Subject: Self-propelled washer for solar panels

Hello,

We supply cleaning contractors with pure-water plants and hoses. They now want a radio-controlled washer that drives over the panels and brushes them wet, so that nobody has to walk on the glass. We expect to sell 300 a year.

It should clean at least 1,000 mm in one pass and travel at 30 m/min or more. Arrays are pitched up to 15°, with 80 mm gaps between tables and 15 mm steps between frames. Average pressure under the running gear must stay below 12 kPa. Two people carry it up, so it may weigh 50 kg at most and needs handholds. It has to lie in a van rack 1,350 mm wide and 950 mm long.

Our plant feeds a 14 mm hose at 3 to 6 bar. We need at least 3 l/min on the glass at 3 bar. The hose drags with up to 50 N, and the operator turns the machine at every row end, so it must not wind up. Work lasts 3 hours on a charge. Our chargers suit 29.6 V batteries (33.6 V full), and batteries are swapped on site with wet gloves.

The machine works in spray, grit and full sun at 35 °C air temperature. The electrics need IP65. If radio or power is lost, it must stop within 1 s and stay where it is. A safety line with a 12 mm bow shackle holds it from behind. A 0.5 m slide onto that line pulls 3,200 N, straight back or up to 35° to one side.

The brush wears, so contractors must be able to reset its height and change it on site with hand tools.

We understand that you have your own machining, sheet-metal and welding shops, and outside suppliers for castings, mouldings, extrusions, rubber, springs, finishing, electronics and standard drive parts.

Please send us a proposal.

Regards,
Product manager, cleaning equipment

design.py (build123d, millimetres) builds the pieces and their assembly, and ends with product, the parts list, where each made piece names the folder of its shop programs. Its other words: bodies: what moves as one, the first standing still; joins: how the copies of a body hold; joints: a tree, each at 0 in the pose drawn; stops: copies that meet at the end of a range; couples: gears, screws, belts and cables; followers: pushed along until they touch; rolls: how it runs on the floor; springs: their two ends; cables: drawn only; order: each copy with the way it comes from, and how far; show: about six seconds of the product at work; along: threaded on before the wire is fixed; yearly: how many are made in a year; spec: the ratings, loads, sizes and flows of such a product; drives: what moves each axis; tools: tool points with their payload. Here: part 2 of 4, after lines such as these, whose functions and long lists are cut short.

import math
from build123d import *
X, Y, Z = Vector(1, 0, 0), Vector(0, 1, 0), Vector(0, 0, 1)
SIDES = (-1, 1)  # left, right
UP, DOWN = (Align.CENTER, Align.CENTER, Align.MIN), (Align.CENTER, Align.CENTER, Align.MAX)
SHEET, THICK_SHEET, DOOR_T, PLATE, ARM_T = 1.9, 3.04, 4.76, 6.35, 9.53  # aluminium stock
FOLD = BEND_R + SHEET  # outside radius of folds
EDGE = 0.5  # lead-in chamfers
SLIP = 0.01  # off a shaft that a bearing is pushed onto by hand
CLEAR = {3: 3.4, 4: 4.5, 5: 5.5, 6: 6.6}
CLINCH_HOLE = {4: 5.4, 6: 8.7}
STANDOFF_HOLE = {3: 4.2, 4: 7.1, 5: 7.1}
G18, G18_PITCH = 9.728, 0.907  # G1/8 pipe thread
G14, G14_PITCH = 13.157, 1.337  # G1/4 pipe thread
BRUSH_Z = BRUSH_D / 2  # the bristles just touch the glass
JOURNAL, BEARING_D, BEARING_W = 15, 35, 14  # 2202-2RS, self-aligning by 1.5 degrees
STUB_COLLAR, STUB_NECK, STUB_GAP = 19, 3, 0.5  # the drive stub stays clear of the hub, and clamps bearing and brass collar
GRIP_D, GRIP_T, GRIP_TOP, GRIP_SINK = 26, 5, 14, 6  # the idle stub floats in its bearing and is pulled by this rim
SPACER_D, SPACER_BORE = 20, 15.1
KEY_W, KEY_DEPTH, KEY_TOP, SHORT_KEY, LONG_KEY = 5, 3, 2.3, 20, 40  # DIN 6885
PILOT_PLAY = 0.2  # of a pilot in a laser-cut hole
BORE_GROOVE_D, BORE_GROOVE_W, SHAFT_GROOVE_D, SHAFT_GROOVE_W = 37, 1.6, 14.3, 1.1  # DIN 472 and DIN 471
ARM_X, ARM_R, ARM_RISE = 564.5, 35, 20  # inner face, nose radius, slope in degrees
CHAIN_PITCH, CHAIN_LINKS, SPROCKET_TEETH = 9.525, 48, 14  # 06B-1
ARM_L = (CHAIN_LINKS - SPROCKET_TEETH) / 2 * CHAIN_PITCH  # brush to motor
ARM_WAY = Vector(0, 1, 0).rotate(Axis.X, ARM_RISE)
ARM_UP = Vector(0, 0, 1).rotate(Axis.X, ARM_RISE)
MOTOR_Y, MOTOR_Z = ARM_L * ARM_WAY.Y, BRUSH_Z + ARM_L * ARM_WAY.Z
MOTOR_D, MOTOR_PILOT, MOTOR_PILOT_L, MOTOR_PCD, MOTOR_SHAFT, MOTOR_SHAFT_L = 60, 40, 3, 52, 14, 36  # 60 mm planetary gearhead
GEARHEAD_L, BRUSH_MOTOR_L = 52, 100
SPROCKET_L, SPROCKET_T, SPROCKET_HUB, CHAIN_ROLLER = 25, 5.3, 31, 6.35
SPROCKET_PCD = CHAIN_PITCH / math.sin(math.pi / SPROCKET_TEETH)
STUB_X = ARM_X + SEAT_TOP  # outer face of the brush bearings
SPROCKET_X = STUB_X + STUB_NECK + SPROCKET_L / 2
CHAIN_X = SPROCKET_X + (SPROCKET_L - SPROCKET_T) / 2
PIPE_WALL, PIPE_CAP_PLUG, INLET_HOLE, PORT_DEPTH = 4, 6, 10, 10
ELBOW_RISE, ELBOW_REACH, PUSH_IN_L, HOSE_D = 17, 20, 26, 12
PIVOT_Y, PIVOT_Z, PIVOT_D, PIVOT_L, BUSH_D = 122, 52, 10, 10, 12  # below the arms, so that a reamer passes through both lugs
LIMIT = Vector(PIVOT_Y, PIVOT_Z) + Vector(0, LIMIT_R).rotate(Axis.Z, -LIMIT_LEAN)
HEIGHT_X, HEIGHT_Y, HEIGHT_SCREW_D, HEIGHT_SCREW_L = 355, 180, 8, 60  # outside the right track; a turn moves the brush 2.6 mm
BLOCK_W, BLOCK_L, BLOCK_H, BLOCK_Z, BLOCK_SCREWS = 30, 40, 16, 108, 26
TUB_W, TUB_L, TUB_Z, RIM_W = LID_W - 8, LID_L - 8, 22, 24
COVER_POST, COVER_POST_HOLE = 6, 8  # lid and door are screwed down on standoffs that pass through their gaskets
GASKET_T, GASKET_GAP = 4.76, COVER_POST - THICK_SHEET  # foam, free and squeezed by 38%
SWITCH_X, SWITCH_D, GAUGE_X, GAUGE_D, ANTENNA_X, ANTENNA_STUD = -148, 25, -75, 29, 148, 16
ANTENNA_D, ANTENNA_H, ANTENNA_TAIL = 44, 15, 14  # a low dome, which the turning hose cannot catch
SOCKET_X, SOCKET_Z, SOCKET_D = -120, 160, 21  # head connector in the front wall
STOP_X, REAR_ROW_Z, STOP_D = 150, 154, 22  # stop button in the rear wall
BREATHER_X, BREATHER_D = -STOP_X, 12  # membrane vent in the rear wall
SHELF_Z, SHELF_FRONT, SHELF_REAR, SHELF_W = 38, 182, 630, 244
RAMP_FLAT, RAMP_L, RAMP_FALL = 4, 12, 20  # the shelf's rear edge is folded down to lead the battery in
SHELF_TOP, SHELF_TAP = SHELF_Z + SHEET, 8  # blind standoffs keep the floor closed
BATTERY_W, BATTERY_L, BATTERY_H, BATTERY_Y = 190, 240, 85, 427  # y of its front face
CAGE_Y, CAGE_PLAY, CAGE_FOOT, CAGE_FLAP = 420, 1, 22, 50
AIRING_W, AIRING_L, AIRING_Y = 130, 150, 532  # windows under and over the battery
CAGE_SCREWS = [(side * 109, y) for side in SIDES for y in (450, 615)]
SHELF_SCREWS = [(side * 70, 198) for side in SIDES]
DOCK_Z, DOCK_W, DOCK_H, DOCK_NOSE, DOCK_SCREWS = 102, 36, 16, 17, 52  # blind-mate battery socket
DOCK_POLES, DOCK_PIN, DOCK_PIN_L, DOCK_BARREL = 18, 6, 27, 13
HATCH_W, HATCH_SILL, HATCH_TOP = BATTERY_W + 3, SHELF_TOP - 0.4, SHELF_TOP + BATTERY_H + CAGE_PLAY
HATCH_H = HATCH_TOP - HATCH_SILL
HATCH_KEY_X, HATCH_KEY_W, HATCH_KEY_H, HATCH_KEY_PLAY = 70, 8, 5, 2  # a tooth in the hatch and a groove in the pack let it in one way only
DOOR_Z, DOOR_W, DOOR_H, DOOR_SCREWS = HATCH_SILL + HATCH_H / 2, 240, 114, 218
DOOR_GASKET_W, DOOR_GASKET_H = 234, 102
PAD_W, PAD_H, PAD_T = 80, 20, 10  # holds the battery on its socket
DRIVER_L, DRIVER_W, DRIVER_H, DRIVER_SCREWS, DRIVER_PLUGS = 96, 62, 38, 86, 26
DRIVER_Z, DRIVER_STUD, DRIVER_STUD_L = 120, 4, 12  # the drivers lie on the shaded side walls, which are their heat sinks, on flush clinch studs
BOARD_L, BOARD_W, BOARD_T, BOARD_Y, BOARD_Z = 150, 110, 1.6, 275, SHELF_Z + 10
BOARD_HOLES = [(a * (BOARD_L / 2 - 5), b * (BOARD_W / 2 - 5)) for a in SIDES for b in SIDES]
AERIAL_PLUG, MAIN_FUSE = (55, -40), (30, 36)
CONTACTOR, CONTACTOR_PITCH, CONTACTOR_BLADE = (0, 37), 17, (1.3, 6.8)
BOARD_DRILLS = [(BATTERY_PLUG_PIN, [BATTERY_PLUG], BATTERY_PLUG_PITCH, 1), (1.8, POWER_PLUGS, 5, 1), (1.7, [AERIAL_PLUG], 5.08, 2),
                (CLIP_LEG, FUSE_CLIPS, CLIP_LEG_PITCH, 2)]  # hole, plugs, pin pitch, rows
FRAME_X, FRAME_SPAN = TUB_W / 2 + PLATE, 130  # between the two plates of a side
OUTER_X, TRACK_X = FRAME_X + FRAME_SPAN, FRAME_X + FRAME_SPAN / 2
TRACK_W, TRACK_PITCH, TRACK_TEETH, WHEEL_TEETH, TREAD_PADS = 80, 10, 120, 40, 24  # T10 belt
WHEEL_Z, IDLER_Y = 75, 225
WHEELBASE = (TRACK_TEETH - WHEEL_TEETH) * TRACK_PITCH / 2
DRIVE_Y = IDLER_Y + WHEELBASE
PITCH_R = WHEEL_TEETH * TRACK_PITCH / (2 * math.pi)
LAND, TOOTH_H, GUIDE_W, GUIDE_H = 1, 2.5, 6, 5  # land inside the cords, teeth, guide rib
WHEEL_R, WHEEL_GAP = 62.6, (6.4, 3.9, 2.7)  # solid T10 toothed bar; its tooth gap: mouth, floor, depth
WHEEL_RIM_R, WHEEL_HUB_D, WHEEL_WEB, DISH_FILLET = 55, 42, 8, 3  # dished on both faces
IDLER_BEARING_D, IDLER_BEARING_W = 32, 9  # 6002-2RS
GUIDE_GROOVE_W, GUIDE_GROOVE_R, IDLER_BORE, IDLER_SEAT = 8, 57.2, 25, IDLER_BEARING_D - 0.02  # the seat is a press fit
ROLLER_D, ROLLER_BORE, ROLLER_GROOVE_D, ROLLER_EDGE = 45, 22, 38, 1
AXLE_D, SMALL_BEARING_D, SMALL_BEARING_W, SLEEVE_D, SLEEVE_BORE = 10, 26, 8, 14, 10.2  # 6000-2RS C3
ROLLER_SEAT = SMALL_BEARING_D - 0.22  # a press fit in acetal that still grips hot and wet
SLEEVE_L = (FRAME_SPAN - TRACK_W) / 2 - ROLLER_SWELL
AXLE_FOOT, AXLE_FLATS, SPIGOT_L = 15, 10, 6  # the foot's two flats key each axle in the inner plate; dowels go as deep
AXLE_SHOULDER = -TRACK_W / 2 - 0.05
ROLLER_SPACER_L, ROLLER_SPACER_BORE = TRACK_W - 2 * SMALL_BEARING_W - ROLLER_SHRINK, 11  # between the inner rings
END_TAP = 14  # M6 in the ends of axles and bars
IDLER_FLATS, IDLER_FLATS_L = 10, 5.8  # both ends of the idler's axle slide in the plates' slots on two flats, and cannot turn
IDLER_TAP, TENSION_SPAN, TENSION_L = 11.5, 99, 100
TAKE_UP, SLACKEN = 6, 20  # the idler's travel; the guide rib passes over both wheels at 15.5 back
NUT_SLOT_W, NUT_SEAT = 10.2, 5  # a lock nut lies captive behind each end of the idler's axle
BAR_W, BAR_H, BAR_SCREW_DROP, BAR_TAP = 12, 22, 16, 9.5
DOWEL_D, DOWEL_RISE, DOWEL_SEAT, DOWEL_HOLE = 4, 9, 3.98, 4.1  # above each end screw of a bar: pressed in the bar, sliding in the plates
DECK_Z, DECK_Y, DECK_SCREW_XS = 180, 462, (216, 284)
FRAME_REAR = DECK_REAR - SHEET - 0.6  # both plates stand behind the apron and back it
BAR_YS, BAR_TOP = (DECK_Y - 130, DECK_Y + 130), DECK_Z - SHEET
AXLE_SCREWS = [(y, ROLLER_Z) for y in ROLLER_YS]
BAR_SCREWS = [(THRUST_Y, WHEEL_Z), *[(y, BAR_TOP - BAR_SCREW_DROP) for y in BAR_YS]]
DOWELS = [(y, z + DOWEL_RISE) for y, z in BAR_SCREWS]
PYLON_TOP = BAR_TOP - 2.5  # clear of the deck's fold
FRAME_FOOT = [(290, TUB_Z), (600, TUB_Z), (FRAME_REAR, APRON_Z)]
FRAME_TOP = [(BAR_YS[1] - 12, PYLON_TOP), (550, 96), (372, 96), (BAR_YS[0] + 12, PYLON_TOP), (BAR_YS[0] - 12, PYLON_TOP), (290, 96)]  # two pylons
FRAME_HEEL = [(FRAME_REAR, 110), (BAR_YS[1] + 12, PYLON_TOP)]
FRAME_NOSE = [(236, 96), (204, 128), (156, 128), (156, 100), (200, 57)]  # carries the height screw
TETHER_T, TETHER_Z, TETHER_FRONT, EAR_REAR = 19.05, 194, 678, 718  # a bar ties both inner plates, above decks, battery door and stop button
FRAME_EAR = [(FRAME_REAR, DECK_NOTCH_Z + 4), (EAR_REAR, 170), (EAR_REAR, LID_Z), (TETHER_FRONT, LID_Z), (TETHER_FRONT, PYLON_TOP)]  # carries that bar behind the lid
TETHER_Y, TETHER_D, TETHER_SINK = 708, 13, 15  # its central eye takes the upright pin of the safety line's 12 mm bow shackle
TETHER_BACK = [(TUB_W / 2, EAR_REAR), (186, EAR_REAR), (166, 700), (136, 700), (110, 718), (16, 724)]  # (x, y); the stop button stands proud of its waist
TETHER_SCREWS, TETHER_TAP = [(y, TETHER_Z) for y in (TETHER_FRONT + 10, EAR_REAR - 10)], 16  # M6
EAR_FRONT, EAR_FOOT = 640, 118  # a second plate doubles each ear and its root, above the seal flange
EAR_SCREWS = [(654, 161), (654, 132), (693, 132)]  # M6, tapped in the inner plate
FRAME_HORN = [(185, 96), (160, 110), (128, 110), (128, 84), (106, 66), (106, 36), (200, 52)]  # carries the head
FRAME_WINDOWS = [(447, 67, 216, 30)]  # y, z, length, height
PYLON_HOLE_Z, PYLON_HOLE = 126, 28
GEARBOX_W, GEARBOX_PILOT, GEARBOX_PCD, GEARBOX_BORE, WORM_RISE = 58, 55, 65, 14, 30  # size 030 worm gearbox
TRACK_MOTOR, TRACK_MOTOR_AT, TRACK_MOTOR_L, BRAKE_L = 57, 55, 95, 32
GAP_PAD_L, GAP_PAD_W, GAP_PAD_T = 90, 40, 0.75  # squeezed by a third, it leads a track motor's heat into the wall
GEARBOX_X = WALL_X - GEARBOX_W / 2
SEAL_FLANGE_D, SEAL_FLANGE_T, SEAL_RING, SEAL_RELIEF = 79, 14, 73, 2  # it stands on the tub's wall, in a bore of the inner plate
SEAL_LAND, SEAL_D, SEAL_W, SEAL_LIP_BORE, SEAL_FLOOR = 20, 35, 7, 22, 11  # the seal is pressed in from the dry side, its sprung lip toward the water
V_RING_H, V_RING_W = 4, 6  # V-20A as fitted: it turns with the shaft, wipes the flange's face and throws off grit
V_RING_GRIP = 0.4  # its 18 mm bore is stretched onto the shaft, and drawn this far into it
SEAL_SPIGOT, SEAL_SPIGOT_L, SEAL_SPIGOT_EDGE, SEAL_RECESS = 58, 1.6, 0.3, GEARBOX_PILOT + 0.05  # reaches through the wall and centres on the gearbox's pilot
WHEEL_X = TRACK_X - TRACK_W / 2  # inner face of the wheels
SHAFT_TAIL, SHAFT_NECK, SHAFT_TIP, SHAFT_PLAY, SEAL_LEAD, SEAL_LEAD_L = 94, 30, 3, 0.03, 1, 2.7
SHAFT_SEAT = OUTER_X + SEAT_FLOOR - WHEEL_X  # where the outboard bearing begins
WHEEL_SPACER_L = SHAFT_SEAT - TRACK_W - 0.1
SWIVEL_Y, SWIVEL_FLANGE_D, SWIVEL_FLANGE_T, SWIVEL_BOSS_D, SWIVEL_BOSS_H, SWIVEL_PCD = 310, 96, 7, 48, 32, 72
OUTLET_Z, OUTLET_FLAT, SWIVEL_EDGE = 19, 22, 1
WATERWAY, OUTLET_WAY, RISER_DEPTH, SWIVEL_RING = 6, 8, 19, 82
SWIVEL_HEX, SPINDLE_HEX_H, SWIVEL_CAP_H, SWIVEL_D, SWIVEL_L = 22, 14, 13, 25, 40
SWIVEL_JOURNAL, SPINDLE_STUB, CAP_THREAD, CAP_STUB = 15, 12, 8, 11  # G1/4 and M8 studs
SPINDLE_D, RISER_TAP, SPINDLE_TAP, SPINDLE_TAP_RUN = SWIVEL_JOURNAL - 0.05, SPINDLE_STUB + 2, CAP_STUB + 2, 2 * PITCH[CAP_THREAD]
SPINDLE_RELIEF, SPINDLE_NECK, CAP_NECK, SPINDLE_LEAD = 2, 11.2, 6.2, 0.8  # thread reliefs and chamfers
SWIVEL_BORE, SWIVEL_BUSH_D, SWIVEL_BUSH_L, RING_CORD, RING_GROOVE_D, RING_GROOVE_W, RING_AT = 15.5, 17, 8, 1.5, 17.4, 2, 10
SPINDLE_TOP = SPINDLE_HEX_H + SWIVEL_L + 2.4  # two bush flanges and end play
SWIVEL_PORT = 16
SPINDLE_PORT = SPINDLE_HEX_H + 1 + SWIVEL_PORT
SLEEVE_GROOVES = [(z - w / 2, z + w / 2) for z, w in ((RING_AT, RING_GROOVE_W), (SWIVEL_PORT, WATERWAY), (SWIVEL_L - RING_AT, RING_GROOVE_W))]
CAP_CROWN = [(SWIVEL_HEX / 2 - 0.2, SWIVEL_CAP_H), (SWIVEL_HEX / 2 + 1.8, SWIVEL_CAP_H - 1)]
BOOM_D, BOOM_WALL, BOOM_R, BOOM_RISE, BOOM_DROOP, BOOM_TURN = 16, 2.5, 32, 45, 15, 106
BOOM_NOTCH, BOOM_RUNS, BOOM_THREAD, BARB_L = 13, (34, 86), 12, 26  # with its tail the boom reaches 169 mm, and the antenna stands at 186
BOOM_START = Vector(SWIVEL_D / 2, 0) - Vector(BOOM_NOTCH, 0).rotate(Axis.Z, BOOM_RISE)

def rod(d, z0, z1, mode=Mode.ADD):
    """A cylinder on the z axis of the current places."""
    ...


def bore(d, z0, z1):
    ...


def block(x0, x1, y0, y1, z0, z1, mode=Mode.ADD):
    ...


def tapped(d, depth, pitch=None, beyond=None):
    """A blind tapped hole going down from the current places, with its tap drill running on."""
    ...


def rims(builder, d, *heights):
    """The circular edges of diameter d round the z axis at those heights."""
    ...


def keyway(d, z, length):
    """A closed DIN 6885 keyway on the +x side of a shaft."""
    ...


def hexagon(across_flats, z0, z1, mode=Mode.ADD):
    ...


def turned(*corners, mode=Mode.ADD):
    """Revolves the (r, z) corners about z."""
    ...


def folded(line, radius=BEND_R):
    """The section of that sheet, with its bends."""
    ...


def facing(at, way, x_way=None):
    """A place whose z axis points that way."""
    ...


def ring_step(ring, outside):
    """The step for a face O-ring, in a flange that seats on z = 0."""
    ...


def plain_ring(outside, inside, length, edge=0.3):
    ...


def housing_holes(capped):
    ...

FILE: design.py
def make_shelf():
    with BuildPart() as shelf:
        with BuildSketch() as outline:
            with Locations((0, SHELF_FRONT)):
                Rectangle(SHELF_W, SHELF_REAR - SHELF_FRONT, align=(Align.CENTER, Align.MIN))
            fillet(outline.vertices().filter_by(lambda corner: corner.Y < SHELF_REAR - 1), 6)
            with Locations(*CAGE_SCREWS, *SHELF_SCREWS):
                Circle(CLEAR[4] / 2, mode=Mode.SUBTRACT)
            with Locations((0, BOARD_Y)), Locations(*BOARD_HOLES):
                Circle(STANDOFF_HOLE[3] / 2, mode=Mode.SUBTRACT)
            with Locations((0, AIRING_Y)):
                RectangleRounded(AIRING_W, AIRING_L, 40, mode=Mode.SUBTRACT)
        extrude(amount=SHEET)
        crest = Vector(SHELF_REAR + RAMP_FLAT, SHEET)
        with BuildSketch(Plane.YZ):
            add(folded([(SHELF_REAR, SHEET), crest, crest + Vector(RAMP_L, 0).rotate(Axis.Z, -RAMP_FALL)]))
        extrude(amount=SHELF_W / 2, both=True)
    return shelf.part


def make_battery_cage():
    """A hat section over the battery, with a front flap for the socket; its feet stand on z = 0."""
    x, top = BATTERY_W / 2 + CAGE_PLAY + SHEET, BATTERY_H + CAGE_PLAY + SHEET
    with BuildPart() as cage:
        with BuildSketch(Plane.XZ.offset(-SHELF_REAR)):
            add(folded([(-x - CAGE_FOOT, SHEET), (-x, SHEET), (-x, top), (x, top), (x, SHEET), (x + CAGE_FOOT, SHEET)]))
        extrude(amount=SHELF_REAR - CAGE_Y - FOLD - 1)
        with BuildSketch(Plane.YZ):
            add(folded([(CAGE_Y, top - CAGE_FLAP), (CAGE_Y, top), (SHELF_REAR, top)]))
        extrude(amount=x - FOLD - 1, both=True)
        with Locations(*CAGE_SCREWS):
            bore(CLEAR[4], 0, SHEET)
        with BuildSketch(Plane.XY.offset(top)), Locations((0, AIRING_Y)):
            RectangleRounded(AIRING_W, AIRING_L, 40)
        extrude(amount=-SHEET, mode=Mode.SUBTRACT)
        with BuildSketch(Plane.XZ.offset(-CAGE_Y)):
            with Locations((0, DOCK_Z - SHELF_TOP)):
                RectangleRounded(DOCK_W + 1, DOCK_H + 1, 1)
                with GridLocations(DOCK_SCREWS, 0, 2, 1):
                    Circle(CLINCH_HOLE[4] / 2)
        extrude(amount=-SHEET, mode=Mode.SUBTRACT)
    return cage.part


def door_plate(width, height, thick, hole, window):
    with BuildPart() as door:
        with BuildSketch():
            RectangleRounded(width, height, 10)
            with GridLocations(DOOR_SCREWS, 0, 2, 1):
                Circle(hole / 2, mode=Mode.SUBTRACT)
            if window:
                RectangleRounded(HATCH_W + 1, HATCH_H + 1, 4, mode=Mode.SUBTRACT)
        extrude(amount=thick)
    return door.part


def make_battery_door():
    return door_plate(DOOR_W, DOOR_H, DOOR_T, CLEAR[5], window=False)


def make_door_gasket():
    return door_plate(DOOR_GASKET_W, DOOR_GASKET_H, GASKET_T, COVER_POST_HOLE, window=True)


def make_door_pad():
    with BuildPart() as pad:
        with BuildSketch():
            RectangleRounded(PAD_W, PAD_H, 5)
        extrude(amount=PAD_T)
    return pad.part


def make_control_board():
    with BuildPart() as board:
        with BuildSketch():
            Rectangle(BOARD_L, BOARD_W)
            with Locations(*BOARD_HOLES):
                Circle(3.2 / 2, mode=Mode.SUBTRACT)
            for d, plugs, pitch, rows in BOARD_DRILLS:
                with Locations(*plugs), GridLocations(pitch, pitch, 2, rows):
                    Circle(d / 2, mode=Mode.SUBTRACT)
            with Locations(CONTACTOR), GridLocations(CONTACTOR_PITCH, 0, 2, 1):
                SlotOverall(*reversed(CONTACTOR_BLADE), rotation=90, mode=Mode.SUBTRACT)
            with Locations(AERIAL_PLUG):
                Circle(1.5 / 2, mode=Mode.SUBTRACT)
        extrude(amount=BOARD_T)
    return board.part


# ---------------------------------------------------------------- track units

def axle_key(play):
    """The section of a roller axle's foot between its two flats."""
    with BuildSketch(mode=Mode.PRIVATE) as section:
        Circle((AXLE_FOOT + play) / 2)
        Rectangle(2 * AXLE_FOOT, AXLE_FLATS + play, mode=Mode.INTERSECT)
    return section.sketch


def track_plate(inner):
    with BuildPart() as plate:
        with BuildSketch() as outline:
            Polygon(*FRAME_FOOT, *(FRAME_EAR if inner else FRAME_HEEL), *FRAME_TOP, *(FRAME_HORN if inner else FRAME_NOSE), align=None)
            fillet(outline.vertices(), 10)
            for y, z, length, height in FRAME_WINDOWS:
                with Locations((y, z)):
                    SlotOverall(length, height, mode=Mode.SUBTRACT)
            with Locations(*[(y, PYLON_HOLE_Z) for y in BAR_YS]):
                Circle(PYLON_HOLE / 2, mode=Mode.SUBTRACT)
            with Locations((IDLER_Y + (SLACKEN - TAKE_UP) / 2, WHEEL_Z)):
                SlotCenterToCenter(SLACKEN + TAKE_UP + IDLER_FLATS, IDLER_FLATS + PILOT_PLAY, mode=Mode.SUBTRACT)
            with Locations(*BAR_SCREWS):
                Circle(CLEAR[6] / 2, mode=Mode.SUBTRACT)
            with Locations(*DOWELS):
                Circle(DOWEL_HOLE / 2, mode=Mode.SUBTRACT)
            if inner:
                with Locations(*AXLE_SCREWS):
                    add(axle_key(PILOT_PLAY), mode=Mode.SUBTRACT)
                with Locations((DRIVE_Y, WHEEL_Z)):
                    Circle((SEAL_FLANGE_D + PILOT_PLAY) / 2, mode=Mode.SUBTRACT)
                with Locations(*EAR_SCREWS):
                    Circle(6 / 2, mode=Mode.SUBTRACT)  # M6
                with Locations(*TETHER_SCREWS):
                    Circle(CLEAR[6] / 2, mode=Mode.SUBTRACT)
                with Locations((PIVOT_Y, PIVOT_Z), LIMIT):
                    Circle(8 / 2, mode=Mode.SUBTRACT)  # M8
            else:
                with Locations(*AXLE_SCREWS, *[(HEIGHT_Y + end * BLOCK_SCREWS / 2, BLOCK_Z) for end in SIDES]):
                    Circle(CLEAR[6] / 2, mode=Mode.SUBTRACT)
                with Locations((DRIVE_Y, WHEEL_Z)):
                    housing_holes(capped=True)
        extrude(amount=PLATE)
    return plate.part


def make_inner_plate():
    return track_plate(inner=True)


def make_outer_plate():
    return track_plate(inner=False)


def make_ear_plate():
    with BuildPart() as plate:
        with BuildSketch() as outline:
            Polygon((FRAME_REAR, EAR_FOOT), *FRAME_EAR, (EAR_FRONT, PYLON_TOP), (EAR_FRONT, EAR_FOOT), align=None)
            fillet(outline.vertices(), 10)
            with Locations(*TETHER_SCREWS, *EAR_SCREWS):
                Circle(CLEAR[6] / 2, mode=Mode.SUBTRACT)
        extrude(amount=PLATE)
    return plate.part


def both_ends(half):
    return Locations(*[facing((0, 0, end * half), (0, 0, end)) for end in SIDES])


def make_cross_bar():
    """Its end screws lie on the z axis; +y is up."""
    with BuildPart() as bar:
        block(-BAR_W / 2, BAR_W / 2, BAR_SCREW_DROP - BAR_H, BAR_SCREW_DROP, -FRAME_SPAN / 2, FRAME_SPAN / 2)
        with both_ends(FRAME_SPAN / 2):
            tapped(6, END_TAP)
        with Locations((0, DOWEL_RISE)), both_ends(FRAME_SPAN / 2):
            bore(DOWEL_SEAT, -SPIGOT_L - 0.5, 0)
        with Locations(*[facing((0, BAR_SCREW_DROP, x - TRACK_X), (0, 1, 0)) for x in DECK_SCREW_XS]):
            tapped(4, BAR_TAP)
    return bar.part


def make_tether_bar():
    """Its underside is z = 0."""
    back = [*TETHER_BACK, *[(-x, y) for x, y in reversed(TETHER_BACK)]]
    with BuildPart() as bar:
        with BuildSketch() as outline:
            Polygon(*[(side * TUB_W / 2, TETHER_FRONT) for side in SIDES], *back, align=None)
            fillet([outline.vertices().sort_by_distance(p)[0] for p in back[1:-1]], 20)
        extrude(amount=TETHER_T)
        with Locations((0, TETHER_Y, TETHER_T / 2)), both_ends(TETHER_T / 2):
            CounterSinkHole(TETHER_D / 2, TETHER_SINK / 2, TETHER_T, 90)
        with Locations(*[outward(side, TUB_W / 2, y, TETHER_T / 2) for side in SIDES for y, _ in TETHER_SCREWS]):
            tapped(6, TETHER_TAP)
    return bar.part


def toothed_bar():
    mouth, floor, depth = WHEEL_GAP
    with BuildSketch(mode=Mode.PRIVATE) as section:
        Circle(WHEEL_R)
        with PolarLocations(WHEEL_R, WHEEL_TEETH, 180 / WHEEL_TEETH):
            Polygon((0, -mouth / 2), (0, mouth / 2), (-depth, floor / 2), (-depth, -floor / 2), align=None, mode=Mode.SUBTRACT)
    return section.sketch


def track_wheel():
    with BuildPart(mode=Mode.PRIVATE) as wheel:
        extrude(toothed_bar(), amount=TRACK_W / 2, both=True)
        guide_groove(GUIDE_GROOVE_R)
        with BuildSketch(Plane.XZ):
            with Locations(((WHEEL_HUB_D / 2 + WHEEL_RIM_R) / 2, 0)), GridLocations(0, TRACK_W + WHEEL_WEB, 1, 2):
                RectangleRounded(WHEEL_RIM_R - WHEEL_HUB_D / 2, TRACK_W, DISH_FILLET)
        revolve(axis=Axis.Z, mode=Mode.SUBTRACT)
    return wheel.part


def guide_groove(radius):
    turned((radius, -GUIDE_GROOVE_W / 2), (radius + 10, -GUIDE_GROOVE_W / 2), (radius + 10, GUIDE_GROOVE_W / 2), (radius, GUIDE_GROOVE_W / 2), mode=Mode.SUBTRACT)


def bearing_seats(builder, through, d, width):
    bore(through, -TRACK_W / 2, TRACK_W / 2)
    with both_ends(TRACK_W / 2):
        bore(d, -width, 0)
    chamfer(rims(builder, d, -TRACK_W / 2, TRACK_W / 2), EDGE)


def make_drive_wheel():
    with BuildPart() as wheel:
        add(track_wheel())
        bore(JOURNAL, -TRACK_W / 2, TRACK_W / 2)
        chamfer(rims(wheel, JOURNAL, -TRACK_W / 2, TRACK_W / 2), EDGE)
        block(0, JOURNAL / 2 + KEY_TOP, -KEY_W / 2, KEY_W / 2, -TRACK_W / 2, TRACK_W / 2, Mode.SUBTRACT)
    return wheel.part


def make_idler_wheel():
    with BuildPart() as wheel:
        add(track_wheel())
        bearing_seats(wheel, IDLER_BORE, IDLER_SEAT, IDLER_BEARING_W)
    return wheel.part


def make_road_roller():
    with BuildPart() as roller:
        rod(ROLLER_D, -TRACK_W / 2, TRACK_W / 2)
        chamfer(roller.edges().filter_by(GeomType.CIRCLE), ROLLER_EDGE)
        guide_groove(ROLLER_GROOVE_D / 2)
        bearing_seats(roller, ROLLER_BORE, ROLLER_SEAT, SMALL_BEARING_W)
    return roller.part


def make_roller_axle():
    half = FRAME_SPAN / 2
    with BuildPart() as axle:
        rod(AXLE_FOOT, -half - SPIGOT_L, AXLE_SHOULDER)
        rod(AXLE_D - SLIP, AXLE_SHOULDER, half)
        chamfer(rims(axle, AXLE_FOOT, -half - SPIGOT_L, AXLE_SHOULDER) + rims(axle, AXLE_D - SLIP, half), EDGE)
        for way in SIDES:
            block(-AXLE_FOOT, AXLE_FOOT, *sorted((way * AXLE_FLATS / 2, way * AXLE_FOOT)), -half - SPIGOT_L, -half, Mode.SUBTRACT)
        with Locations((0, 0, -SPIGOT_L / 2)), both_ends(half + SPIGOT_L / 2):
            tapped(6, END_TAP)
    return axle.part


def make_roller_sleeve():
    return plain_ring(SLEEVE_D, SLEEVE_BORE, SLEEVE_L)


def make_roller_spacer():
    return plain_ring(SLEEVE_D, ROLLER_SPACER_BORE, ROLLER_SPACER_L, 0)


def shaft_groove(z):
    """DIN 471 groove from z upward."""
    turned((SHAFT_GROOVE_D / 2, z), (JOURNAL, z), (JOURNAL, z + SHAFT_GROOVE_W), (SHAFT_GROOVE_D / 2, z + SHAFT_GROOVE_W), mode=Mode.SUBTRACT)


def make_idler_axle():
    tip = FRAME_SPAN / 2 + IDLER_FLATS_L
    with BuildPart() as axle:
        rod(JOURNAL - SLIP, -tip, tip)
        chamfer(rims(axle, JOURNAL - SLIP, -tip, tip), EDGE)
        with Locations(*[(0, way * (IDLER_FLATS + JOURNAL) / 2, end * tip) for way in SIDES for end in SIDES]):
            Box(JOURNAL, JOURNAL, 2 * IDLER_FLATS_L, mode=Mode.SUBTRACT)
        shaft_groove(TRACK_W / 2)
        shaft_groove(-TRACK_W / 2 - SHAFT_GROOVE_W)
        with Locations((0, 0, tip)):
            tapped(6, IDLER_TAP)
        with Locations(*[facing((0, 0, end * TENSION_SPAN / 2), (1, 0, 0)) for end in SIDES]):
            bore(CLEAR[6], -JOURNAL, JOURNAL)  # for the tension bolts
        with Locations(*[(NUT_SEAT, 0, end * TENSION_SPAN / 2) for end in SIDES]):
            Box(JOURNAL, JOURNAL, NUT_SLOT_W, align=(Align.MIN, Align.CENTER, Align.CENTER), mode=Mode.SUBTRACT)
    return axle.part

def make_drive_shaft():
    """z = 0 is the shoulder that the wheel stands against."""
    tail, end = GEARBOX_BORE - SHAFT_PLAY, SHAFT_SEAT + BEARING_W + SHAFT_TIP
    with BuildPart() as shaft:
        rod(tail, -SHAFT_TAIL, -SHAFT_NECK)
        turned((0, -SHAFT_NECK), (SEAL_LAND / 2, -SHAFT_NECK), (SEAL_LAND / 2, -SEAL_LEAD_L), (SEAL_LAND / 2 - SEAL_LEAD, 0), (0, 0))  # ground land, with a lead-in for the lips
        rod(JOURNAL - SLIP, 0, end)
        chamfer(rims(shaft, tail, -SHAFT_TAIL) + rims(shaft, JOURNAL - SLIP, end), EDGE)
        shaft_groove(SHAFT_SEAT + BEARING_W)
        keyway(GEARBOX_BORE, GEARBOX_X - WHEEL_X, LONG_KEY)
        keyway(JOURNAL, TRACK_W / 2, LONG_KEY)
    return shaft.part


def make_wheel_spacer():
    return plain_ring(SPACER_D, SPACER_BORE, WHEEL_SPACER_L)


def make_seal_flange():
    with BuildPart() as flange:
        rod(SEAL_FLANGE_D, 0, SEAL_FLANGE_T)
        rod(SEAL_SPIGOT, -SEAL_SPIGOT_L, 0)
        ring_step(SEAL_RING, SEAL_FLANGE_D)
        bore(SEAL_LIP_BORE, 0, SEAL_FLANGE_T)
        bore(SEAL_RECESS, -SEAL_SPIGOT_L, SEAL_RELIEF)  # for the gearbox's pilot and hollow shaft
        bore(SEAL_D, SEAL_RELIEF, SEAL_FLOOR)
        chamfer(rims(flange, SEAL_FLANGE_D, SEAL_FLANGE_T) + rims(flange, SEAL_D, SEAL_RELIEF), EDGE)
        chamfer(rims(flange, SEAL_SPIGOT, -SEAL_SPIGOT_L) + rims(flange, SEAL_RECESS, -SEAL_SPIGOT_L), SEAL_SPIGOT_EDGE)
        with PolarLocations(GEARBOX_PCD / 2, 4, 45):
            bore(CLEAR[6], 0, SEAL_FLANGE_T)
    return flange.part


# ---------------------------------------------------------------- water swivel

def make_swivel_base():
    with BuildPart() as base:
        rod(SWIVEL_FLANGE_D, 0, SWIVEL_FLANGE_T)
        rod(SWIVEL_BOSS_D, SWIVEL_FLANGE_T, SWIVEL_BOSS_H)
        ring_step(SWIVEL_RING, SWIVEL_FLANGE_D)
        chamfer(rims(base, SWIVEL_FLANGE_D, SWIVEL_FLANGE_T) + rims(base, SWIVEL_BOSS_D, SWIVEL_BOSS_H), SWIVEL_EDGE)
        block(-SWIVEL_BOSS_D, SWIVEL_BOSS_D, -SWIVEL_BOSS_D, -OUTLET_FLAT, SWIVEL_FLANGE_T, SWIVEL_BOSS_H, Mode.SUBTRACT)
        with Locations((0, 0, SWIVEL_BOSS_H)):
            tapped(G14, RISER_TAP, G14_PITCH, beyond=RISER_DEPTH - RISER_TAP)  # G1/4
        with Locations(facing((0, -OUTLET_FLAT, OUTLET_Z), (0, -1, 0))):
            tapped(G14, PORT_DEPTH, G14_PITCH, beyond=2 * G14_PITCH)  # G1/4
            bore(OUTLET_WAY, -OUTLET_FLAT, 0)
        with PolarLocations(SWIVEL_PCD / 2, 6):
            bore(CLEAR[6], 0, SWIVEL_FLANGE_T)
    return base.part


def stud(d, neck, length):
    """A thread with its relief and chamfer, going down from z = 0."""
    rod(neck, -SPINDLE_RELIEF, 0)
    turned((0, -SPINDLE_RELIEF), (d / 2, -SPINDLE_RELIEF), (d / 2, SPINDLE_LEAD - length), (d / 2 - SPINDLE_LEAD, -length), (0, -length))


def make_swivel_spindle():
    with BuildPart() as spindle:
        hexagon(SWIVEL_HEX, 0, SPINDLE_HEX_H)
        stud(G14, SPINDLE_NECK, SPINDLE_STUB)  # G1/4, ISO 1179
        rod(SPINDLE_D, SPINDLE_HEX_H, SPINDLE_TOP)
        chamfer(rims(spindle, SPINDLE_D, SPINDLE_TOP), SPINDLE_LEAD)  # lead-in for the O-rings
        with Locations((0, 0, SPINDLE_TOP)):
            tapped(CAP_THREAD, SPINDLE_TAP, beyond=SPINDLE_TAP_RUN)
        bore(WATERWAY, -SPINDLE_STUB, SPINDLE_PORT + WATERWAY / 2)
        with Locations(facing((0, 0, SPINDLE_PORT), (0, 1, 0))):
            bore(WATERWAY - 1, 0, SPINDLE_D)
    return spindle.part


def make_swivel_sleeve():
    with BuildPart() as sleeve:
        rod(SWIVEL_D, 0, SWIVEL_L)
        bore(SWIVEL_BORE, 0, SWIVEL_L)
        bore(SWIVEL_BUSH_D, 0, SWIVEL_BUSH_L)
        bore(SWIVEL_BUSH_D, SWIVEL_L - SWIVEL_BUSH_L, SWIVEL_L)
        chamfer(rims(sleeve, SWIVEL_D, 0, SWIVEL_L) + rims(sleeve, SWIVEL_BUSH_D, 0, SWIVEL_L), EDGE)
        for span in SLEEVE_GROOVES:
            bore(RING_GROOVE_D, *span)  # two O-rings, and the water gallery between them
        with Locations(facing((0, 0, SWIVEL_PORT), (1, 0, 0))):
            bore(WATERWAY - 1, 0, SWIVEL_D)
    return sleeve.part


def make_swivel_cap():
    with BuildPart() as cap:
        hexagon(SWIVEL_HEX, 0, SWIVEL_CAP_H)
        turned(*CAP_CROWN, (SWIVEL_HEX, SWIVEL_CAP_H), mode=Mode.SUBTRACT)
        stud(CAP_THREAD, CAP_NECK, CAP_STUB)
    return cap.part


def boom_path():
    """The sleeve's axis is y, and its port lies on x."""
    with BuildLine(mode=Mode.PRIVATE) as path:
        root = PolarLine(BOOM_START, BOOM_RUNS[0], BOOM_RISE)
        bend = JernArc(root @ 1, root % 1, BOOM_R, -BOOM_RISE - BOOM_DROOP)
        Line(bend @ 1, bend @ 1 + (bend % 1) * BOOM_RUNS[1])
    return path.wire()


def make_hose_boom():
    with BuildPart() as boom:
        with BuildSketch(Plane(BOOM_START, z_dir=X.rotate(Axis.Z, BOOM_RISE))):
            Circle(BOOM_D / 2)
            Circle(BOOM_D / 2 - BOOM_WALL, mode=Mode.SUBTRACT)
        sweep(path=boom_path())  # its far end is threaded M16 x 1.5
        Cylinder(SWIVEL_D / 2, SWIVEL_L, rotation=(90, 0, 0), mode=Mode.SUBTRACT)  # notched to sit on the sleeve
    return boom.part


# ---------------------------------------------------------------- bought drives

def make_brush_gearmotor():
    """Planetary gearhead and brushless motor; the flange face is z = 0."""
    end = -GEARHEAD_L - BRUSH_MOTOR_L
    with BuildPart() as case:
        rod(MOTOR_D, -GEARHEAD_L, 0)
        rod(MOTOR_PILOT, 0, MOTOR_PILOT_L)
        rod(MOTOR_D - 3, end, -GEARHEAD_L)
        chamfer(rims(case, MOTOR_D, 0, -GEARHEAD_L) + rims(case, MOTOR_D - 3, end), 1)
        for z in (-GEARHEAD_L - 12, end + 20):
            turned((MOTOR_D / 2 - 2, z), (MOTOR_D, z), (MOTOR_D, z + 1), (MOTOR_D / 2 - 2, z + 1), mode=Mode.SUBTRACT)  # end shields
        hexagon(17, end - 6, end)
        rod(14, end - 16, end - 6)  # cable gland
        bore(MOTOR_SHAFT + 0.1, -20, MOTOR_PILOT_L)
        with PolarLocations(MOTOR_PCD / 2, 4, 45):
            bore(5, -12, 0)
    return case.part


def make_brush_motor_shaft():
    with BuildPart() as shaft:
        rod(MOTOR_SHAFT - SHAFT_PLAY, -19.9, MOTOR_SHAFT_L)
        chamfer(rims(shaft, MOTOR_SHAFT - SHAFT_PLAY, MOTOR_SHAFT_L), EDGE)
        keyway(MOTOR_SHAFT, SPROCKET_X - ARM_X, SHORT_KEY)
    return shaft.part


def keyed_sprocket(shaft):
    """Teeth centred on z = 0, hub toward +z, a tooth gap and the keyway toward +x."""
    p, tips = SPROCKET_PCD / 2, SPROCKET_PCD / 2 + 1.9
    seat, root, taper = 0.505 * CHAIN_ROLLER, tips - CHAIN_PITCH / 2, 0.13 * CHAIN_PITCH
    spread = math.radians(70 - 45 / SPROCKET_TEETH)
    end = Vector(p - seat * math.cos(spread), seat * math.sin(spread))
    mouth = end + Vector(math.sin(spread), math.cos(spread)) * 4
    with BuildPart() as sprocket:
        turned((0, -SPROCKET_T / 2), (root, -SPROCKET_T / 2), (tips, taper - SPROCKET_T / 2), (tips, SPROCKET_T / 2 - taper), (root, SPROCKET_T / 2), (0, SPROCKET_T / 2))
        rod(SPROCKET_HUB, 0, SPROCKET_L - SPROCKET_T / 2)
        with BuildSketch(mode=Mode.PRIVATE) as gap:
            with BuildLine():
                ThreePointArc(end, (p - seat, 0), (end.X, -end.Y))
                Polyline((end.X, -end.Y), (mouth.X, -mouth.Y), mouth, end)
            make_face()
        with BuildSketch():
            with PolarLocations(0, SPROCKET_TEETH):
                add(gap.sketch)
        extrude(amount=SPROCKET_T / 2, both=True, mode=Mode.SUBTRACT)
        bore(shaft, -SPROCKET_L, SPROCKET_L)
        block(0, shaft / 2 + KEY_TOP, -KEY_W / 2, KEY_W / 2, -SPROCKET_L, SPROCKET_L, Mode.SUBTRACT)
        with Locations(facing((0, 0, SPROCKET_L / 2), (1, 0, 0))):
            bore(5, 0, SPROCKET_HUB)  # set screw on the key
    return sprocket.part


def make_sprocket():
    return keyed_sprocket(JOURNAL)


def make_motor_sprocket():
    return keyed_sprocket(MOTOR_SHAFT)


def chain_links():
    """The middle of each link, clockwise from the top of the brush sprocket."""
    run, r = (CHAIN_LINKS - SPROCKET_TEETH) // 2, SPROCKET_PCD / 2
    half = [Vector(k * CHAIN_PITCH, r) for k in range(run)] + [Vector(ARM_L, 0) + Vector(0, r).rotate(Axis.Z, -360 * k / SPROCKET_TEETH) for k in range(SPROCKET_TEETH // 2)]
    pins = half + [Vector(ARM_L, 0) - p for p in half]
    return [Location((p + q) / 2, (0, 0, math.degrees(math.atan2(q.Y - p.Y, q.X - p.X)))) for p, q in zip(pins, pins[1:] + pins[:1])]


def chain_link(inner):
    pin, plate_h = 3.28, 8.26
    outside, inside = (8.53, 5.72) if inner else (10.73, 8.63)
    with BuildPart() as link:
        with BuildSketch():
            SlotCenterToCenter(CHAIN_PITCH, plate_h)
        extrude(amount=outside / 2, both=True)
        Box(4 * CHAIN_PITCH, plate_h, inside, mode=Mode.SUBTRACT)
        with GridLocations(CHAIN_PITCH, 0, 2, 1):
            if inner:
                Cylinder(CHAIN_ROLLER / 2, inside)
                Cylinder(pin / 2 + 0.04, outside, mode=Mode.SUBTRACT)
            else:
                Cylinder(pin / 2, 13.5)
    return link.part.solid()


def make_chain():
    links = chain_link(inner=True), chain_link(inner=False)
    return Part(Compound([links[k % 2].moved(place) for k, place in enumerate(chain_links())]).wrapped)


def make_worm_gearbox():
    """The hollow output shaft lies on z; the worm runs along x above it, and the motor stands toward -x."""
    half = GEARBOX_W / 2
    with BuildPart() as case:
        block(-40, 40, -40, 57, -half, half)
        fillet(case.edges().filter_by(Axis.Z), 8)
        with Locations((-40, -8), (40, -8)):
            Box(10, 36, GEARBOX_W - 16, mode=Mode.SUBTRACT)  # pockets between the feet
        rod(GEARBOX_PILOT, -half - 2, half + 2)
        with Locations(facing((-40, WORM_RISE, 0), (-1, 0, 0))):
            rod(46, 0, TRACK_MOTOR_AT - 40)
        block(-TRACK_MOTOR_AT, 7 - TRACK_MOTOR_AT, WORM_RISE - TRACK_MOTOR / 2, WORM_RISE + TRACK_MOTOR / 2, -TRACK_MOTOR / 2, TRACK_MOTOR / 2)
        bore(25.1, -GEARBOX_W, GEARBOX_W)
        bore(32.1, -15.05, 15.05)
        with both_ends(half), PolarLocations(GEARBOX_PCD / 2, 4, 45):
            bore(6, -11, 0)
    return case.part


def make_gearbox_output():
    half = GEARBOX_W / 2 + 2.5
    with BuildPart() as sleeve:
        rod(25, -half, half)
        bore(GEARBOX_BORE, -half, half)
        chamfer(sleeve.edges().filter_by(GeomType.CIRCLE), EDGE)
        turned((12, -15), (16, -15), (16, 15), (12, 15))  # the worm wheel's hub, between its bearings
        block(0, GEARBOX_BORE / 2 + KEY_TOP, -KEY_W / 2, KEY_W / 2, -half, half, Mode.SUBTRACT)
    return sleeve.part


def make_track_motor():
    """Its flange is z = 0; the cable gland stands on +y."""
    with BuildPart() as motor:
        Box(TRACK_MOTOR, TRACK_MOTOR, TRACK_MOTOR_L, align=UP)
        chamfer(motor.edges().filter_by(Axis.Z), 6)
        with Locations(facing((0, TRACK_MOTOR / 2, TRACK_MOTOR_L - 14), (0, 1, 0))):
            rod(14, 0, 10)
    return motor.part


def make_gap_pad():
    """Drawn at its free thickness"""
    with BuildPart() as pad:
        Box(GAP_PAD_L, GAP_PAD_W, GAP_PAD_T, align=UP)
    return pad.part


def make_track_brake():
    with BuildPart() as brake:
        rod(TRACK_MOTOR - 1, 0, BRAKE_L)
        chamfer(rims(brake, TRACK_MOTOR - 1, BRAKE_L), 2)
        with Locations(facing((0, TRACK_MOTOR / 2, BRAKE_L / 2), (0, 1, 0))):
            rod(9, -3, 6)
    return brake.part


def track_point(s, h):
    """The point s along the cords, clockwise from the top of the idler, and h outside them."""
    turn, s = divmod(s, WHEELBASE + math.pi * PITCH_R)
    point = Vector(s, PITCH_R + h) if s < WHEELBASE else Vector(WHEELBASE, 0) + Vector(0, PITCH_R + h).rotate(Axis.Z, -math.degrees((s - WHEELBASE) / PITCH_R))
    return Vector(WHEELBASE, 0) - point if turn % 2 else point


def make_track():
    tread, back, pad = WHEEL_Z - PITCH_R, 3, TRACK_TEETH * TRACK_PITCH / TREAD_PADS
    tooth = [(-2.65, -LAND), (-1.74, -LAND - TOOTH_H), (1.74, -LAND - TOOTH_H), (2.65, -LAND)]
    ribs = [(4 + 11 * k + u, h) for k in range(4) for u, h in ((-1, tread - 2), (0, tread), (9, tread))]
    inside = [track_point((k + 0.5) * TRACK_PITCH + u, h) for k in range(TRACK_TEETH) for u, h in tooth]
    outside = [track_point(k * pad + u, h) for k in range(TREAD_PADS) for u, h in [(3, back), *ribs[1:], (pad - 3, back)]]
    with BuildPart() as track:
        with BuildSketch():
            Polygon(*outside, align=None)
            Polygon(*inside, align=None, mode=Mode.SUBTRACT)
        extrude(amount=TRACK_W / 2, both=True)
        with BuildSketch():
            with Locations((WHEELBASE / 2, 0)):
                SlotCenterToCenter(WHEELBASE, 2 * PITCH_R)
                SlotCenterToCenter(WHEELBASE, 2 * (PITCH_R - LAND - GUIDE_H), mode=Mode.SUBTRACT)
        extrude(amount=GUIDE_W / 2, both=True)
    return track.part


def make_lip_seal():
    """The closed back and the dust lip lie at z = 0; the sprung lip and the open side face +z."""
    r, h, w = SEAL_LAND / 2, (SEAL_D - SEAL_LAND) / 2, SEAL_W
    ring = [(0.93, 0), (1, 0.1), (1, 0.9), (0.93, 1), (0.76, 1), (0.72, 0.95), (0.72, 0.28)]
    lips = [(0.3, 0.28), (0.25, 0.42), (0.3, 0.56), (0.36, 0.8), (0.3, 0.95), (0.23, 0.95), (0, 0.72), (0.205, 0.28), (0.21, 0.18), (0, 0.1), (0, 0.04), (0.22, 0)]
    with BuildPart() as seal:
        turned(*[(r + a * h, b * w) for a, b in ring], *[(r + a * w, b * w) for a, b in lips])
    return seal.part


def make_v_ring():
    """Its lip bears on z = 0."""
    r, h, w = SEAL_LAND / 2 - V_RING_GRIP, V_RING_H, V_RING_W
    with BuildPart() as ring:
        turned((r, w), (r, 0.4 * w), (r + 0.9 * h, -0.1), (r + h, 0.08 * w), (r + 0.35 * h, 0.42 * w), (r + h, 0.42 * w), (r + h, w))
    return ring.part


# ---------------------------------------------------------------- bought water fittings

def male_thread(d, length):
    turned((0, 0), (d / 2, 0), (d / 2, 0.7 - length), (d / 2 - 0.7, -length), (0, -length))


def make_nozzle():
    with BuildPart() as nozzle:
        male_thread(G18, 6)
        rod(16, 0, 1.5)  # sealing collar
        hexagon(13, 1.5, 6)
        rod(10.5, 6, 7)
        rod(12, 7, 14)
        chamfer(rims(nozzle, 12, 14), 1)
        with Locations((0, 0, 10)), GridLocations(0, 14, 1, 2):
            Box(14, 4, 4, align=UP, mode=Mode.SUBTRACT)  # flats that line up the fan
        bore(5, -6, 10)
        bore(0.9, 10, 14)
        with Locations((0, 0, 14)):
            Box(14, 2.6, 2.6, rotation=(45, 0, 0), mode=Mode.SUBTRACT)  # the vee that fans the jet
    return nozzle.part


def make_flush_plug():
    with BuildPart() as plug:
        male_thread(G18, 8)
        rod(14, 0, 3)
        chamfer(rims(plug, 14, 3), EDGE)
        hexagon(5, -2, 3, Mode.SUBTRACT)
    return plug.part


def make_inlet_elbow():
    with BuildPart() as elbow:
        male_thread(G14, 8)
        with BuildLine(Plane.XZ, mode=Mode.PRIVATE) as way:
            FilletPolyline((0, 0), (0, ELBOW_RISE), (ELBOW_REACH, ELBOW_RISE), radius=9)
        with BuildSketch():
            Circle(8)
        sweep(path=way.wire())
        rod(18, 0, 3)
        with Locations(facing((ELBOW_REACH, 0, ELBOW_RISE), (1, 0, 0))):
            rod(19, -5, 0)
            bore(G14, -PORT_DEPTH, 0)
        fillet([rim for rim in elbow.edges().filter_by(GeomType.CIRCLE) if round(2 * rim.radius) in (18, 19) and rim.is_closed], 0.9)  # cast beads
        with BuildSketch():
            Circle(4)
        sweep(path=way.wire(), mode=Mode.SUBTRACT)
        bore(8, -8, 0)
    return elbow.part


def make_push_in_body():
    top = PUSH_IN_L - 4
    with BuildPart() as body:
        male_thread(G14, 7)
        rod(19, 0, top)
        hexagon(19.2, 0, 7)
        chamfer(rims(body, 19, top), 0.6)
        bore(8, -7, top)
        bore(HOSE_D + 0.2, 4, top)
        bore(HOSE_D + 2, top - 6, top)
    return body.part


def make_push_in_collar():
    with BuildPart() as collar:
        rod(HOSE_D + 1.9, PUSH_IN_L - 9, PUSH_IN_L)
        rod(22, PUSH_IN_L - 3, PUSH_IN_L)
        chamfer(rims(collar, 22, PUSH_IN_L), 0.8)
        bore(HOSE_D + 0.2, 0, PUSH_IN_L)
    return collar.part


def make_hose_tail():
    """Female M16 x 1.5 to a barbed tail for 14 mm hose; z = 0 is the end of the boom."""
    barbs = [corner for z in range(BARB_L - 18, BARB_L, 6) for corner in ((7.6, z), (6.8, z + 6))]
    with BuildPart() as tail:
        turned((0, 2 - BOOM_THREAD), (11, 2 - BOOM_THREAD), (12, 3 - BOOM_THREAD), (12, -2), (7, -2), (7, BARB_L - 18), *barbs, (0, BARB_L))
        hexagon(22, -2, 6)
        bore(BOOM_D, -BOOM_THREAD, 0)
        bore(10, 0, BARB_L)
    return tail.part


# ---------------------------------------------------------------- bought electrics

def make_battery():
    """Its front face is y = 0, its underside z = 0."""
    with BuildPart() as battery:
        block(-BATTERY_W / 2, BATTERY_W / 2, 0, BATTERY_L, 0, BATTERY_H)
        fillet(battery.edges().filter_by(Axis.Y), 5)
        chamfer(battery.faces().sort_by(Axis.Y)[0].edges(), 1.5)
        with Locations((0, 0, DOCK_Z - SHELF_TOP)):
            Box(DOCK_W + 1, 2 * (CAGE_Y + DOCK_NOSE - BATTERY_Y), DOCK_H + 1, mode=Mode.SUBTRACT)  # contact pocket
        with Locations(facing((0, CAGE_Y - BATTERY_Y, DOCK_Z - SHELF_TOP), Y, X)), GridLocations(DOCK_POLES, 0, 2, 1):
            bore(DOCK_PIN, 0, DOCK_PIN_L + 1)  # the two poles
        with Locations((HATCH_KEY_X, BATTERY_L / 2, BATTERY_H)):
            Box(HATCH_KEY_W + 2 * HATCH_KEY_PLAY, BATTERY_L, HATCH_KEY_H, align=DOWN, mode=Mode.SUBTRACT)  # key groove
        block(-45, 45, BATTERY_L - 14, BATTERY_L, 54, 72, Mode.SUBTRACT)
        block(-45, 45, BATTERY_L - 14, BATTERY_L - 4, 72, 80, Mode.SUBTRACT)  # finger pull
    return battery.part


def make_battery_dock():
    """Its flange seats on z = 0, and the nose points to -z."""
    with BuildPart() as dock:
        Box(DOCK_W, DOCK_H, DOCK_NOSE, align=DOWN)
        chamfer(dock.edges().group_by(Axis.Z)[0], 1.5)
        Box(DOCK_SCREWS + 12, DOCK_H + 8, 3, align=UP)
        with GridLocations(DOCK_POLES, 0, 2, 1):
            bore(DOCK_PIN, -DOCK_NOSE, 3)
        with GridLocations(DOCK_SCREWS, 0, 2, 1):
            bore(CLEAR[4], 0, 3)
    return dock.part


def make_dock_contact():
    with BuildPart() as contact:
        rod(DOCK_PIN, -DOCK_PIN_L, 3)
        chamfer(rims(contact, DOCK_PIN, -DOCK_PIN_L), 1)
        rod(DOCK_PIN + 3, 3, DOCK_BARREL)  # crimp barrel
    return contact.part


def make_motor_driver():
    """Plugs on top: supply at -x, signals in the middle, motor at +x."""
    with BuildPart() as driver:
        Box(DRIVER_L, DRIVER_W, 3, align=UP)
        Box(DRIVER_L - 22, DRIVER_W, DRIVER_H - 10, align=UP)
        with Locations((0, 0, 6)), GridLocations(7, DRIVER_W, 10, 2):
            Box(3.5, 10, DRIVER_H, align=UP, mode=Mode.SUBTRACT)  # cooling ribs
        for x, wide in ((-DRIVER_PLUGS, 16), (0, 14), (DRIVER_PLUGS, 40)):
            block(x - 5, x + 5, -wide / 2, wide / 2, DRIVER_H - 10, DRIVER_H)
        with GridLocations(DRIVER_SCREWS, 0, 2, 1):
            bore(CLEAR[4], 0, 3)
    return driver.part


def board_connector(length, width, height):
    """A socket on the board with its keyed plug in it."""
    with BuildPart() as pair:
        for inset, top in ((0, 0.6 * height), (1, height)):
            with BuildSketch() as section:
                Rectangle(length - inset, width - inset)
                chamfer(section.vertices().group_by(Axis.X)[0], 0.25 * width)  # the key
            extrude(amount=top)
    return pair.part


def make_aerial_connector():
    with BuildPart() as pair:
        Box(6.4, 6.4, 2, align=UP)
        rod(6.2, 2, 8)
        hexagon(8, 8, 14)
        rod(4.5, 14, 20)
    return pair.part


def make_main_switch():
    with BuildPart() as switch:
        turned((0, 0), (14.5, 0), (14.5, 3), (12.5, 5), (10, 5), (10, 4.5), (9.6, 4.5), (9.6, 5.3), (0, 5.3))
        rod(SWITCH_D, -16, 0)
        rod(SWITCH_D - 3, -36, -16)
    return switch.part


def make_battery_gauge():
    with BuildPart() as gauge:
        turned((0, 0), (19, 0), (19, 1), (15, 2.6), (9, 3.2), (0, 3.2))
        rod(GAUGE_D, -16, 0)
        rod(GAUGE_D - 5, -26, -16)
    return gauge.part


def panel_nut(d, across_flats, height):
    with BuildPart() as nut:
        hexagon(across_flats, 0, height)
        bore(d, 0, height)
    return nut.part


def make_antenna():
    """Its flanks slope, so that the turning hose slides over it."""
    r = ANTENNA_D / 2
    with BuildPart() as antenna:
        male_thread(ANTENNA_STUD, 8)
        turned((0, 0), (r, 0), (r, 2), (r - 10, ANTENNA_H), (0, ANTENNA_H))
        rod(10, -ANTENNA_TAIL, -8)
    return antenna.part


def make_head_socket():
    with BuildPart() as socket:
        rod(SOCKET_D + 6, 0, 3)
        rod(SOCKET_D, -10, 13)
        rod(SOCKET_D - 4, -18, -10)
    return socket.part


def make_head_plug():
    """Angled plug; the cable leaves toward +x."""
    with BuildPart() as plug:
        rod(SOCKET_D + 6, 3, 14)
        rod(SOCKET_D - 1, 14, 30)
        fillet(rims(plug, SOCKET_D - 1, 30), 3)
        with Locations(facing((0, 0, 21), (1, 0, 0))):
            rod(13, 0, 32)
        bore(SOCKET_D, 3, 13)
    return plug.part


def make_breather():
    """The membrane lies under the cap, behind four side ports."""
    with BuildPart() as vent:
        male_thread(BREATHER_D, 10)
        hexagon(18, 0, 4)
        rod(16.5, 4, 9)
        fillet(rims(vent, 16.5, 9), 1.5)
        bore(7, -10, 3)
        with Locations((0, 0, 4)), PolarLocations(8, 4):
            Box(4, 6, 2, align=UP, mode=Mode.SUBTRACT)
    return vent.part


def make_stop_body():
    with BuildPart() as body:
        rod(29.5, 0, 11)
        fillet(rims(body, 29.5, 11), 1.2)
        rod(STOP_D, -13, 0)
        bore(18.3, 5, 11)
    return body.part


def make_stop_head():
    with BuildPart() as head:
        rod(30, 20, 39)
        fillet(rims(head, 30, 39), 9.5)
        fillet(rims(head, 30, 20), 1.5)
        rod(18.1, 10.2, 20)
    return head.part


def make_stop_contacts():
    with BuildPart() as contacts:
        block(-14.75, 14.75, -14.75, 14.75, -19, -13)
        fillet(contacts.edges().filter_by(Axis.Z), 2)
        block(-10, 10, -19, 19, -47, -19)
        with GridLocations(10, 28, 2, 2):
            bore(6.5, -47, -45)  # terminal screws
    return contacts.part


# ---------------------------------------------------------------- bought fasteners and bearings

HEADS = {3: (5.5, 2.5, 5.7, 2), 4: (7, 3, 7.6, 2.5), 5: (8.5, 4, 9.5, 3), 6: (10, 5, 10.5, 4)}  # cap head and key, button head and key
NUTS = {4: (7, 3.2, 2.8), 5: (8, 4.7, 3.5), 6: (10, 5.2, 4), 8: (13, 6.8, 5.3)}  # across flats, nut height, bolt head height


def shank(d, length):
    turned((0, 0), (d / 2, 0), (d / 2, 0.12 * d - length), (0.38 * d, -length), (0, -length))


def cap_screw(d, length):
    head, key = HEADS[d][:2]
    with BuildPart() as screw:
        shank(d, length)
        rod(head, 0, d)
        chamfer(rims(screw, head, d), 0.08 * d)
        hexagon(key, 0.45 * d, d, Mode.SUBTRACT)
    return screw.part


def button_screw(d, length):
    head, key, high = *HEADS[d][2:], 0.55 * d
    with BuildPart() as screw:
        shank(d, length)
        turned((0, 0), (head / 2, 0), (head / 2, 0.15 * high), (0.45 * head, 0.4 * high), (0.35 * head, 0.75 * high), (0.62 * key, high), (0, high))
        hexagon(key, 0.3 * high, high, Mode.SUBTRACT)
    return screw.part


def countersunk_screw(d, length):
    with BuildPart() as screw:
        shank(d, length)
        turned((0, 0), (1.12 * d, 0), (d / 2, -0.62 * d), (0, -0.62 * d))
        hexagon(HEADS[d][3], -0.45 * d, 0, Mode.SUBTRACT)
    return screw.part


def hex_bolt(d, length):
    with BuildPart() as bolt:
        shank(d, length)
        hexagon(NUTS[d][0], 0, NUTS[d][2])
    return bolt.part


def set_screw(d, length):
    with BuildPart() as screw:
        shank(d, length)
        hexagon(d / 2, -d / 2, 0, Mode.SUBTRACT)
    return screw.part


def lock_nut(d, top):
    flats, height = NUTS[d][:2]
    with BuildPart() as nut:
        hexagon(flats, 0, height)
        rod(0.94 * flats, height, top)  # nylon insert
        bore(d, 0, top)
    return nut.part


def make_driver_stud():
    with BuildPart() as clinch_stud:
        rod(DRIVER_STUD, 0, DRIVER_STUD_L)
        chamfer(rims(clinch_stud, DRIVER_STUD, DRIVER_STUD_L), 0.12 * DRIVER_STUD)
    return clinch_stud.part


def make_dowel():
    with BuildPart() as pin:
        rod(DOWEL_D, 0, 2 * SPIGOT_L)
        chamfer(pin.edges().filter_by(GeomType.CIRCLE), 0.4)
    return pin.part


def clinch_nut(d):
    body, high = {4: (7.9, 2), 6: (11, 4)}[d]
    with BuildPart() as nut:
        rod(body, 0, high)
        rod(CLINCH_HOLE[d], -0.9, 0)
        bore(d, -0.9, high)
    return nut.part


def make_shelf_standoff():
    with BuildPart() as standoff:
        rod(STANDOFF_HOLE[4], 0, SHELF_Z - TUB_Z)
        with Locations((0, 0, SHELF_Z - TUB_Z)):
            tapped(4, SHELF_TAP)
    return standoff.part


def make_pivot_screw():
    with BuildPart() as screw:
        male_thread(8, 13)
        rod(PIVOT_D - 0.04, 0, PIVOT_L)
        rod(16, PIVOT_L, PIVOT_L + 7)
        chamfer(rims(screw, 16, PIVOT_L + 7), 0.6)
        hexagon(5, PIVOT_L + 2.8, PIVOT_L + 7, Mode.SUBTRACT)
    return screw.part


def flanged_bush(inside, outside, length, flange):
    """The flange stands on z = 0 and is 1 mm thick."""
    with BuildPart() as bush:
        rod(outside, 1 - length, 0)
        chamfer(rims(bush, outside, 1 - length), 0.4)
        rod(flange, 0, 1)
        bore(inside, -length, 1)
    return bush.part


def make_star_knob():
    with BuildPart() as knob:
        with BuildSketch(Plane.XY.offset(13)) as star:
            Circle(20)
            with PolarLocations(22.4, 7):
                Circle(6, mode=Mode.SUBTRACT)
            fillet(star.vertices(), 2.4)
        extrude(amount=13)
        with Locations((0, 0, -10)):
            Sphere(36, mode=Mode.INTERSECT)
        rod(14, 0, 13)
        rod(HEIGHT_SCREW_D, HEIGHT_SCREW_D / 2 - HEIGHT_SCREW_L, 0)
        with Locations((0, 0, HEIGHT_SCREW_D / 2 - HEIGHT_SCREW_L)):
            Sphere(HEIGHT_SCREW_D / 2)  # rounded tip
    return knob.part


def make_thumb_screw():
    with BuildPart() as screw:
        shank(5, 12)
        Cone(5.5, 4.5, 6.5, align=UP)
        with BuildSketch(Plane.XZ):
            Polygon((-4, 1), (4, 1), (11, 4), (7, 9), (3, 6), (-3, 6), (-7, 9), (-11, 4), align=None)
            with Locations((0, 8)), GridLocations(16, 0, 2, 1):
                Circle(5)  # wings
        extrude(amount=1.2, both=True)
    return screw.part


def parallel_key(length):
    with BuildPart() as key:
        with BuildSketch(Plane.YZ):
            SlotOverall(length, KEY_W, rotation=90)
        extrude(amount=KEY_W)
    return key.part


def make_shaft_circlip():
    inner = SHAFT_GROOVE_D / 2
    with BuildPart() as ring:
        with BuildSketch():
            with Locations((0, 0.44)):
                Circle(inner + 1.76)
            with Locations((0, -inner - 0.5)):
                Rectangle(10, 5)  # lugs
            Circle(inner, mode=Mode.SUBTRACT)
            Rectangle(3.3, 3 * inner, align=(Align.CENTER, Align.MAX), mode=Mode.SUBTRACT)
            with Locations((0, -inner - 1.3)), GridLocations(6.7, 0, 2, 1):
                Circle(0.85, mode=Mode.SUBTRACT)
        extrude(amount=1)
    return ring.part


def make_bore_circlip():
    outer = BORE_GROOVE_D / 2
    with BuildPart() as ring:
        with BuildSketch():
            Circle(outer)
            with Locations((0, -0.68)):
                Circle(outer - 2.72, mode=Mode.SUBTRACT)
            with Locations((0, 4 - outer)), GridLocations(12, 0, 2, 1):
                Circle(2.5)  # lugs
                Circle(1.25, mode=Mode.SUBTRACT)
            Rectangle(6.8, 2 * outer, align=(Align.CENTER, Align.MAX), mode=Mode.SUBTRACT)
        extrude(amount=1.5)
    return ring.part


def o_ring(inside, cord):
    with BuildPart() as ring:
        Torus((inside + cord) / 2, cord / 2)
    return ring.part


# ---------------------------------------------------------------- places

def outward(side, x, y, z, x_way=Y):
    """A place on one side of the robot whose z axis points away from the middle."""
    return facing((side * x, y, z), X * side, x_way)


def inward(side, x, y, z, x_way=Y):
    return facing((side * x, y, z), X * -side, x_way)


def upright(side, x, thick):
    """A plate drawn in (y, z) whose inner face is x from the middle."""
    return Plane.YZ.offset(x if side > 0 else -x - thick).location

def on_arm(x):
    """A place on the brush axis whose x axis runs up the arm."""
    return facing((x, 0, BRUSH_Z), X, ARM_WAY)


def crosswise(y):
    """A plate drawn in (x, z) whose rear face is at y."""
    return facing((0, y, 0), -Y, X)


FLIP = Rot(180, 0, 0)
HOUSINGS_AT = [*[outward(side, ARM_X, 0, BRUSH_Z, ARM_WAY) for side in SIDES], *[outward(side, OUTER_X, DRIVE_Y, WHEEL_Z) for side in SIDES]]
BRUSH_MOTOR_AT = outward(-1, ARM_X, MOTOR_Y, MOTOR_Z, ARM_WAY)
SPROCKETS_AT = [inward(-1, CHAIN_X, y, z, ARM_UP) for y, z in ((0, BRUSH_Z), (MOTOR_Y, MOTOR_Z))]
BRUSH_AT = facing((0, 0, BRUSH_Z), X, ARM_UP)
STUBS_AT = [outward(side, STUB_X, 0, BRUSH_Z, ARM_UP) for side in SIDES]
DRAW_SCREWS_AT = [at * Pos(0, 0, z) for at, z in zip(STUBS_AT, (STUB_NECK + SPROCKET_L, GRIP_TOP - GRIP_SINK))]
KEEPER_AT = on_arm(ARM_X + ARM_T)
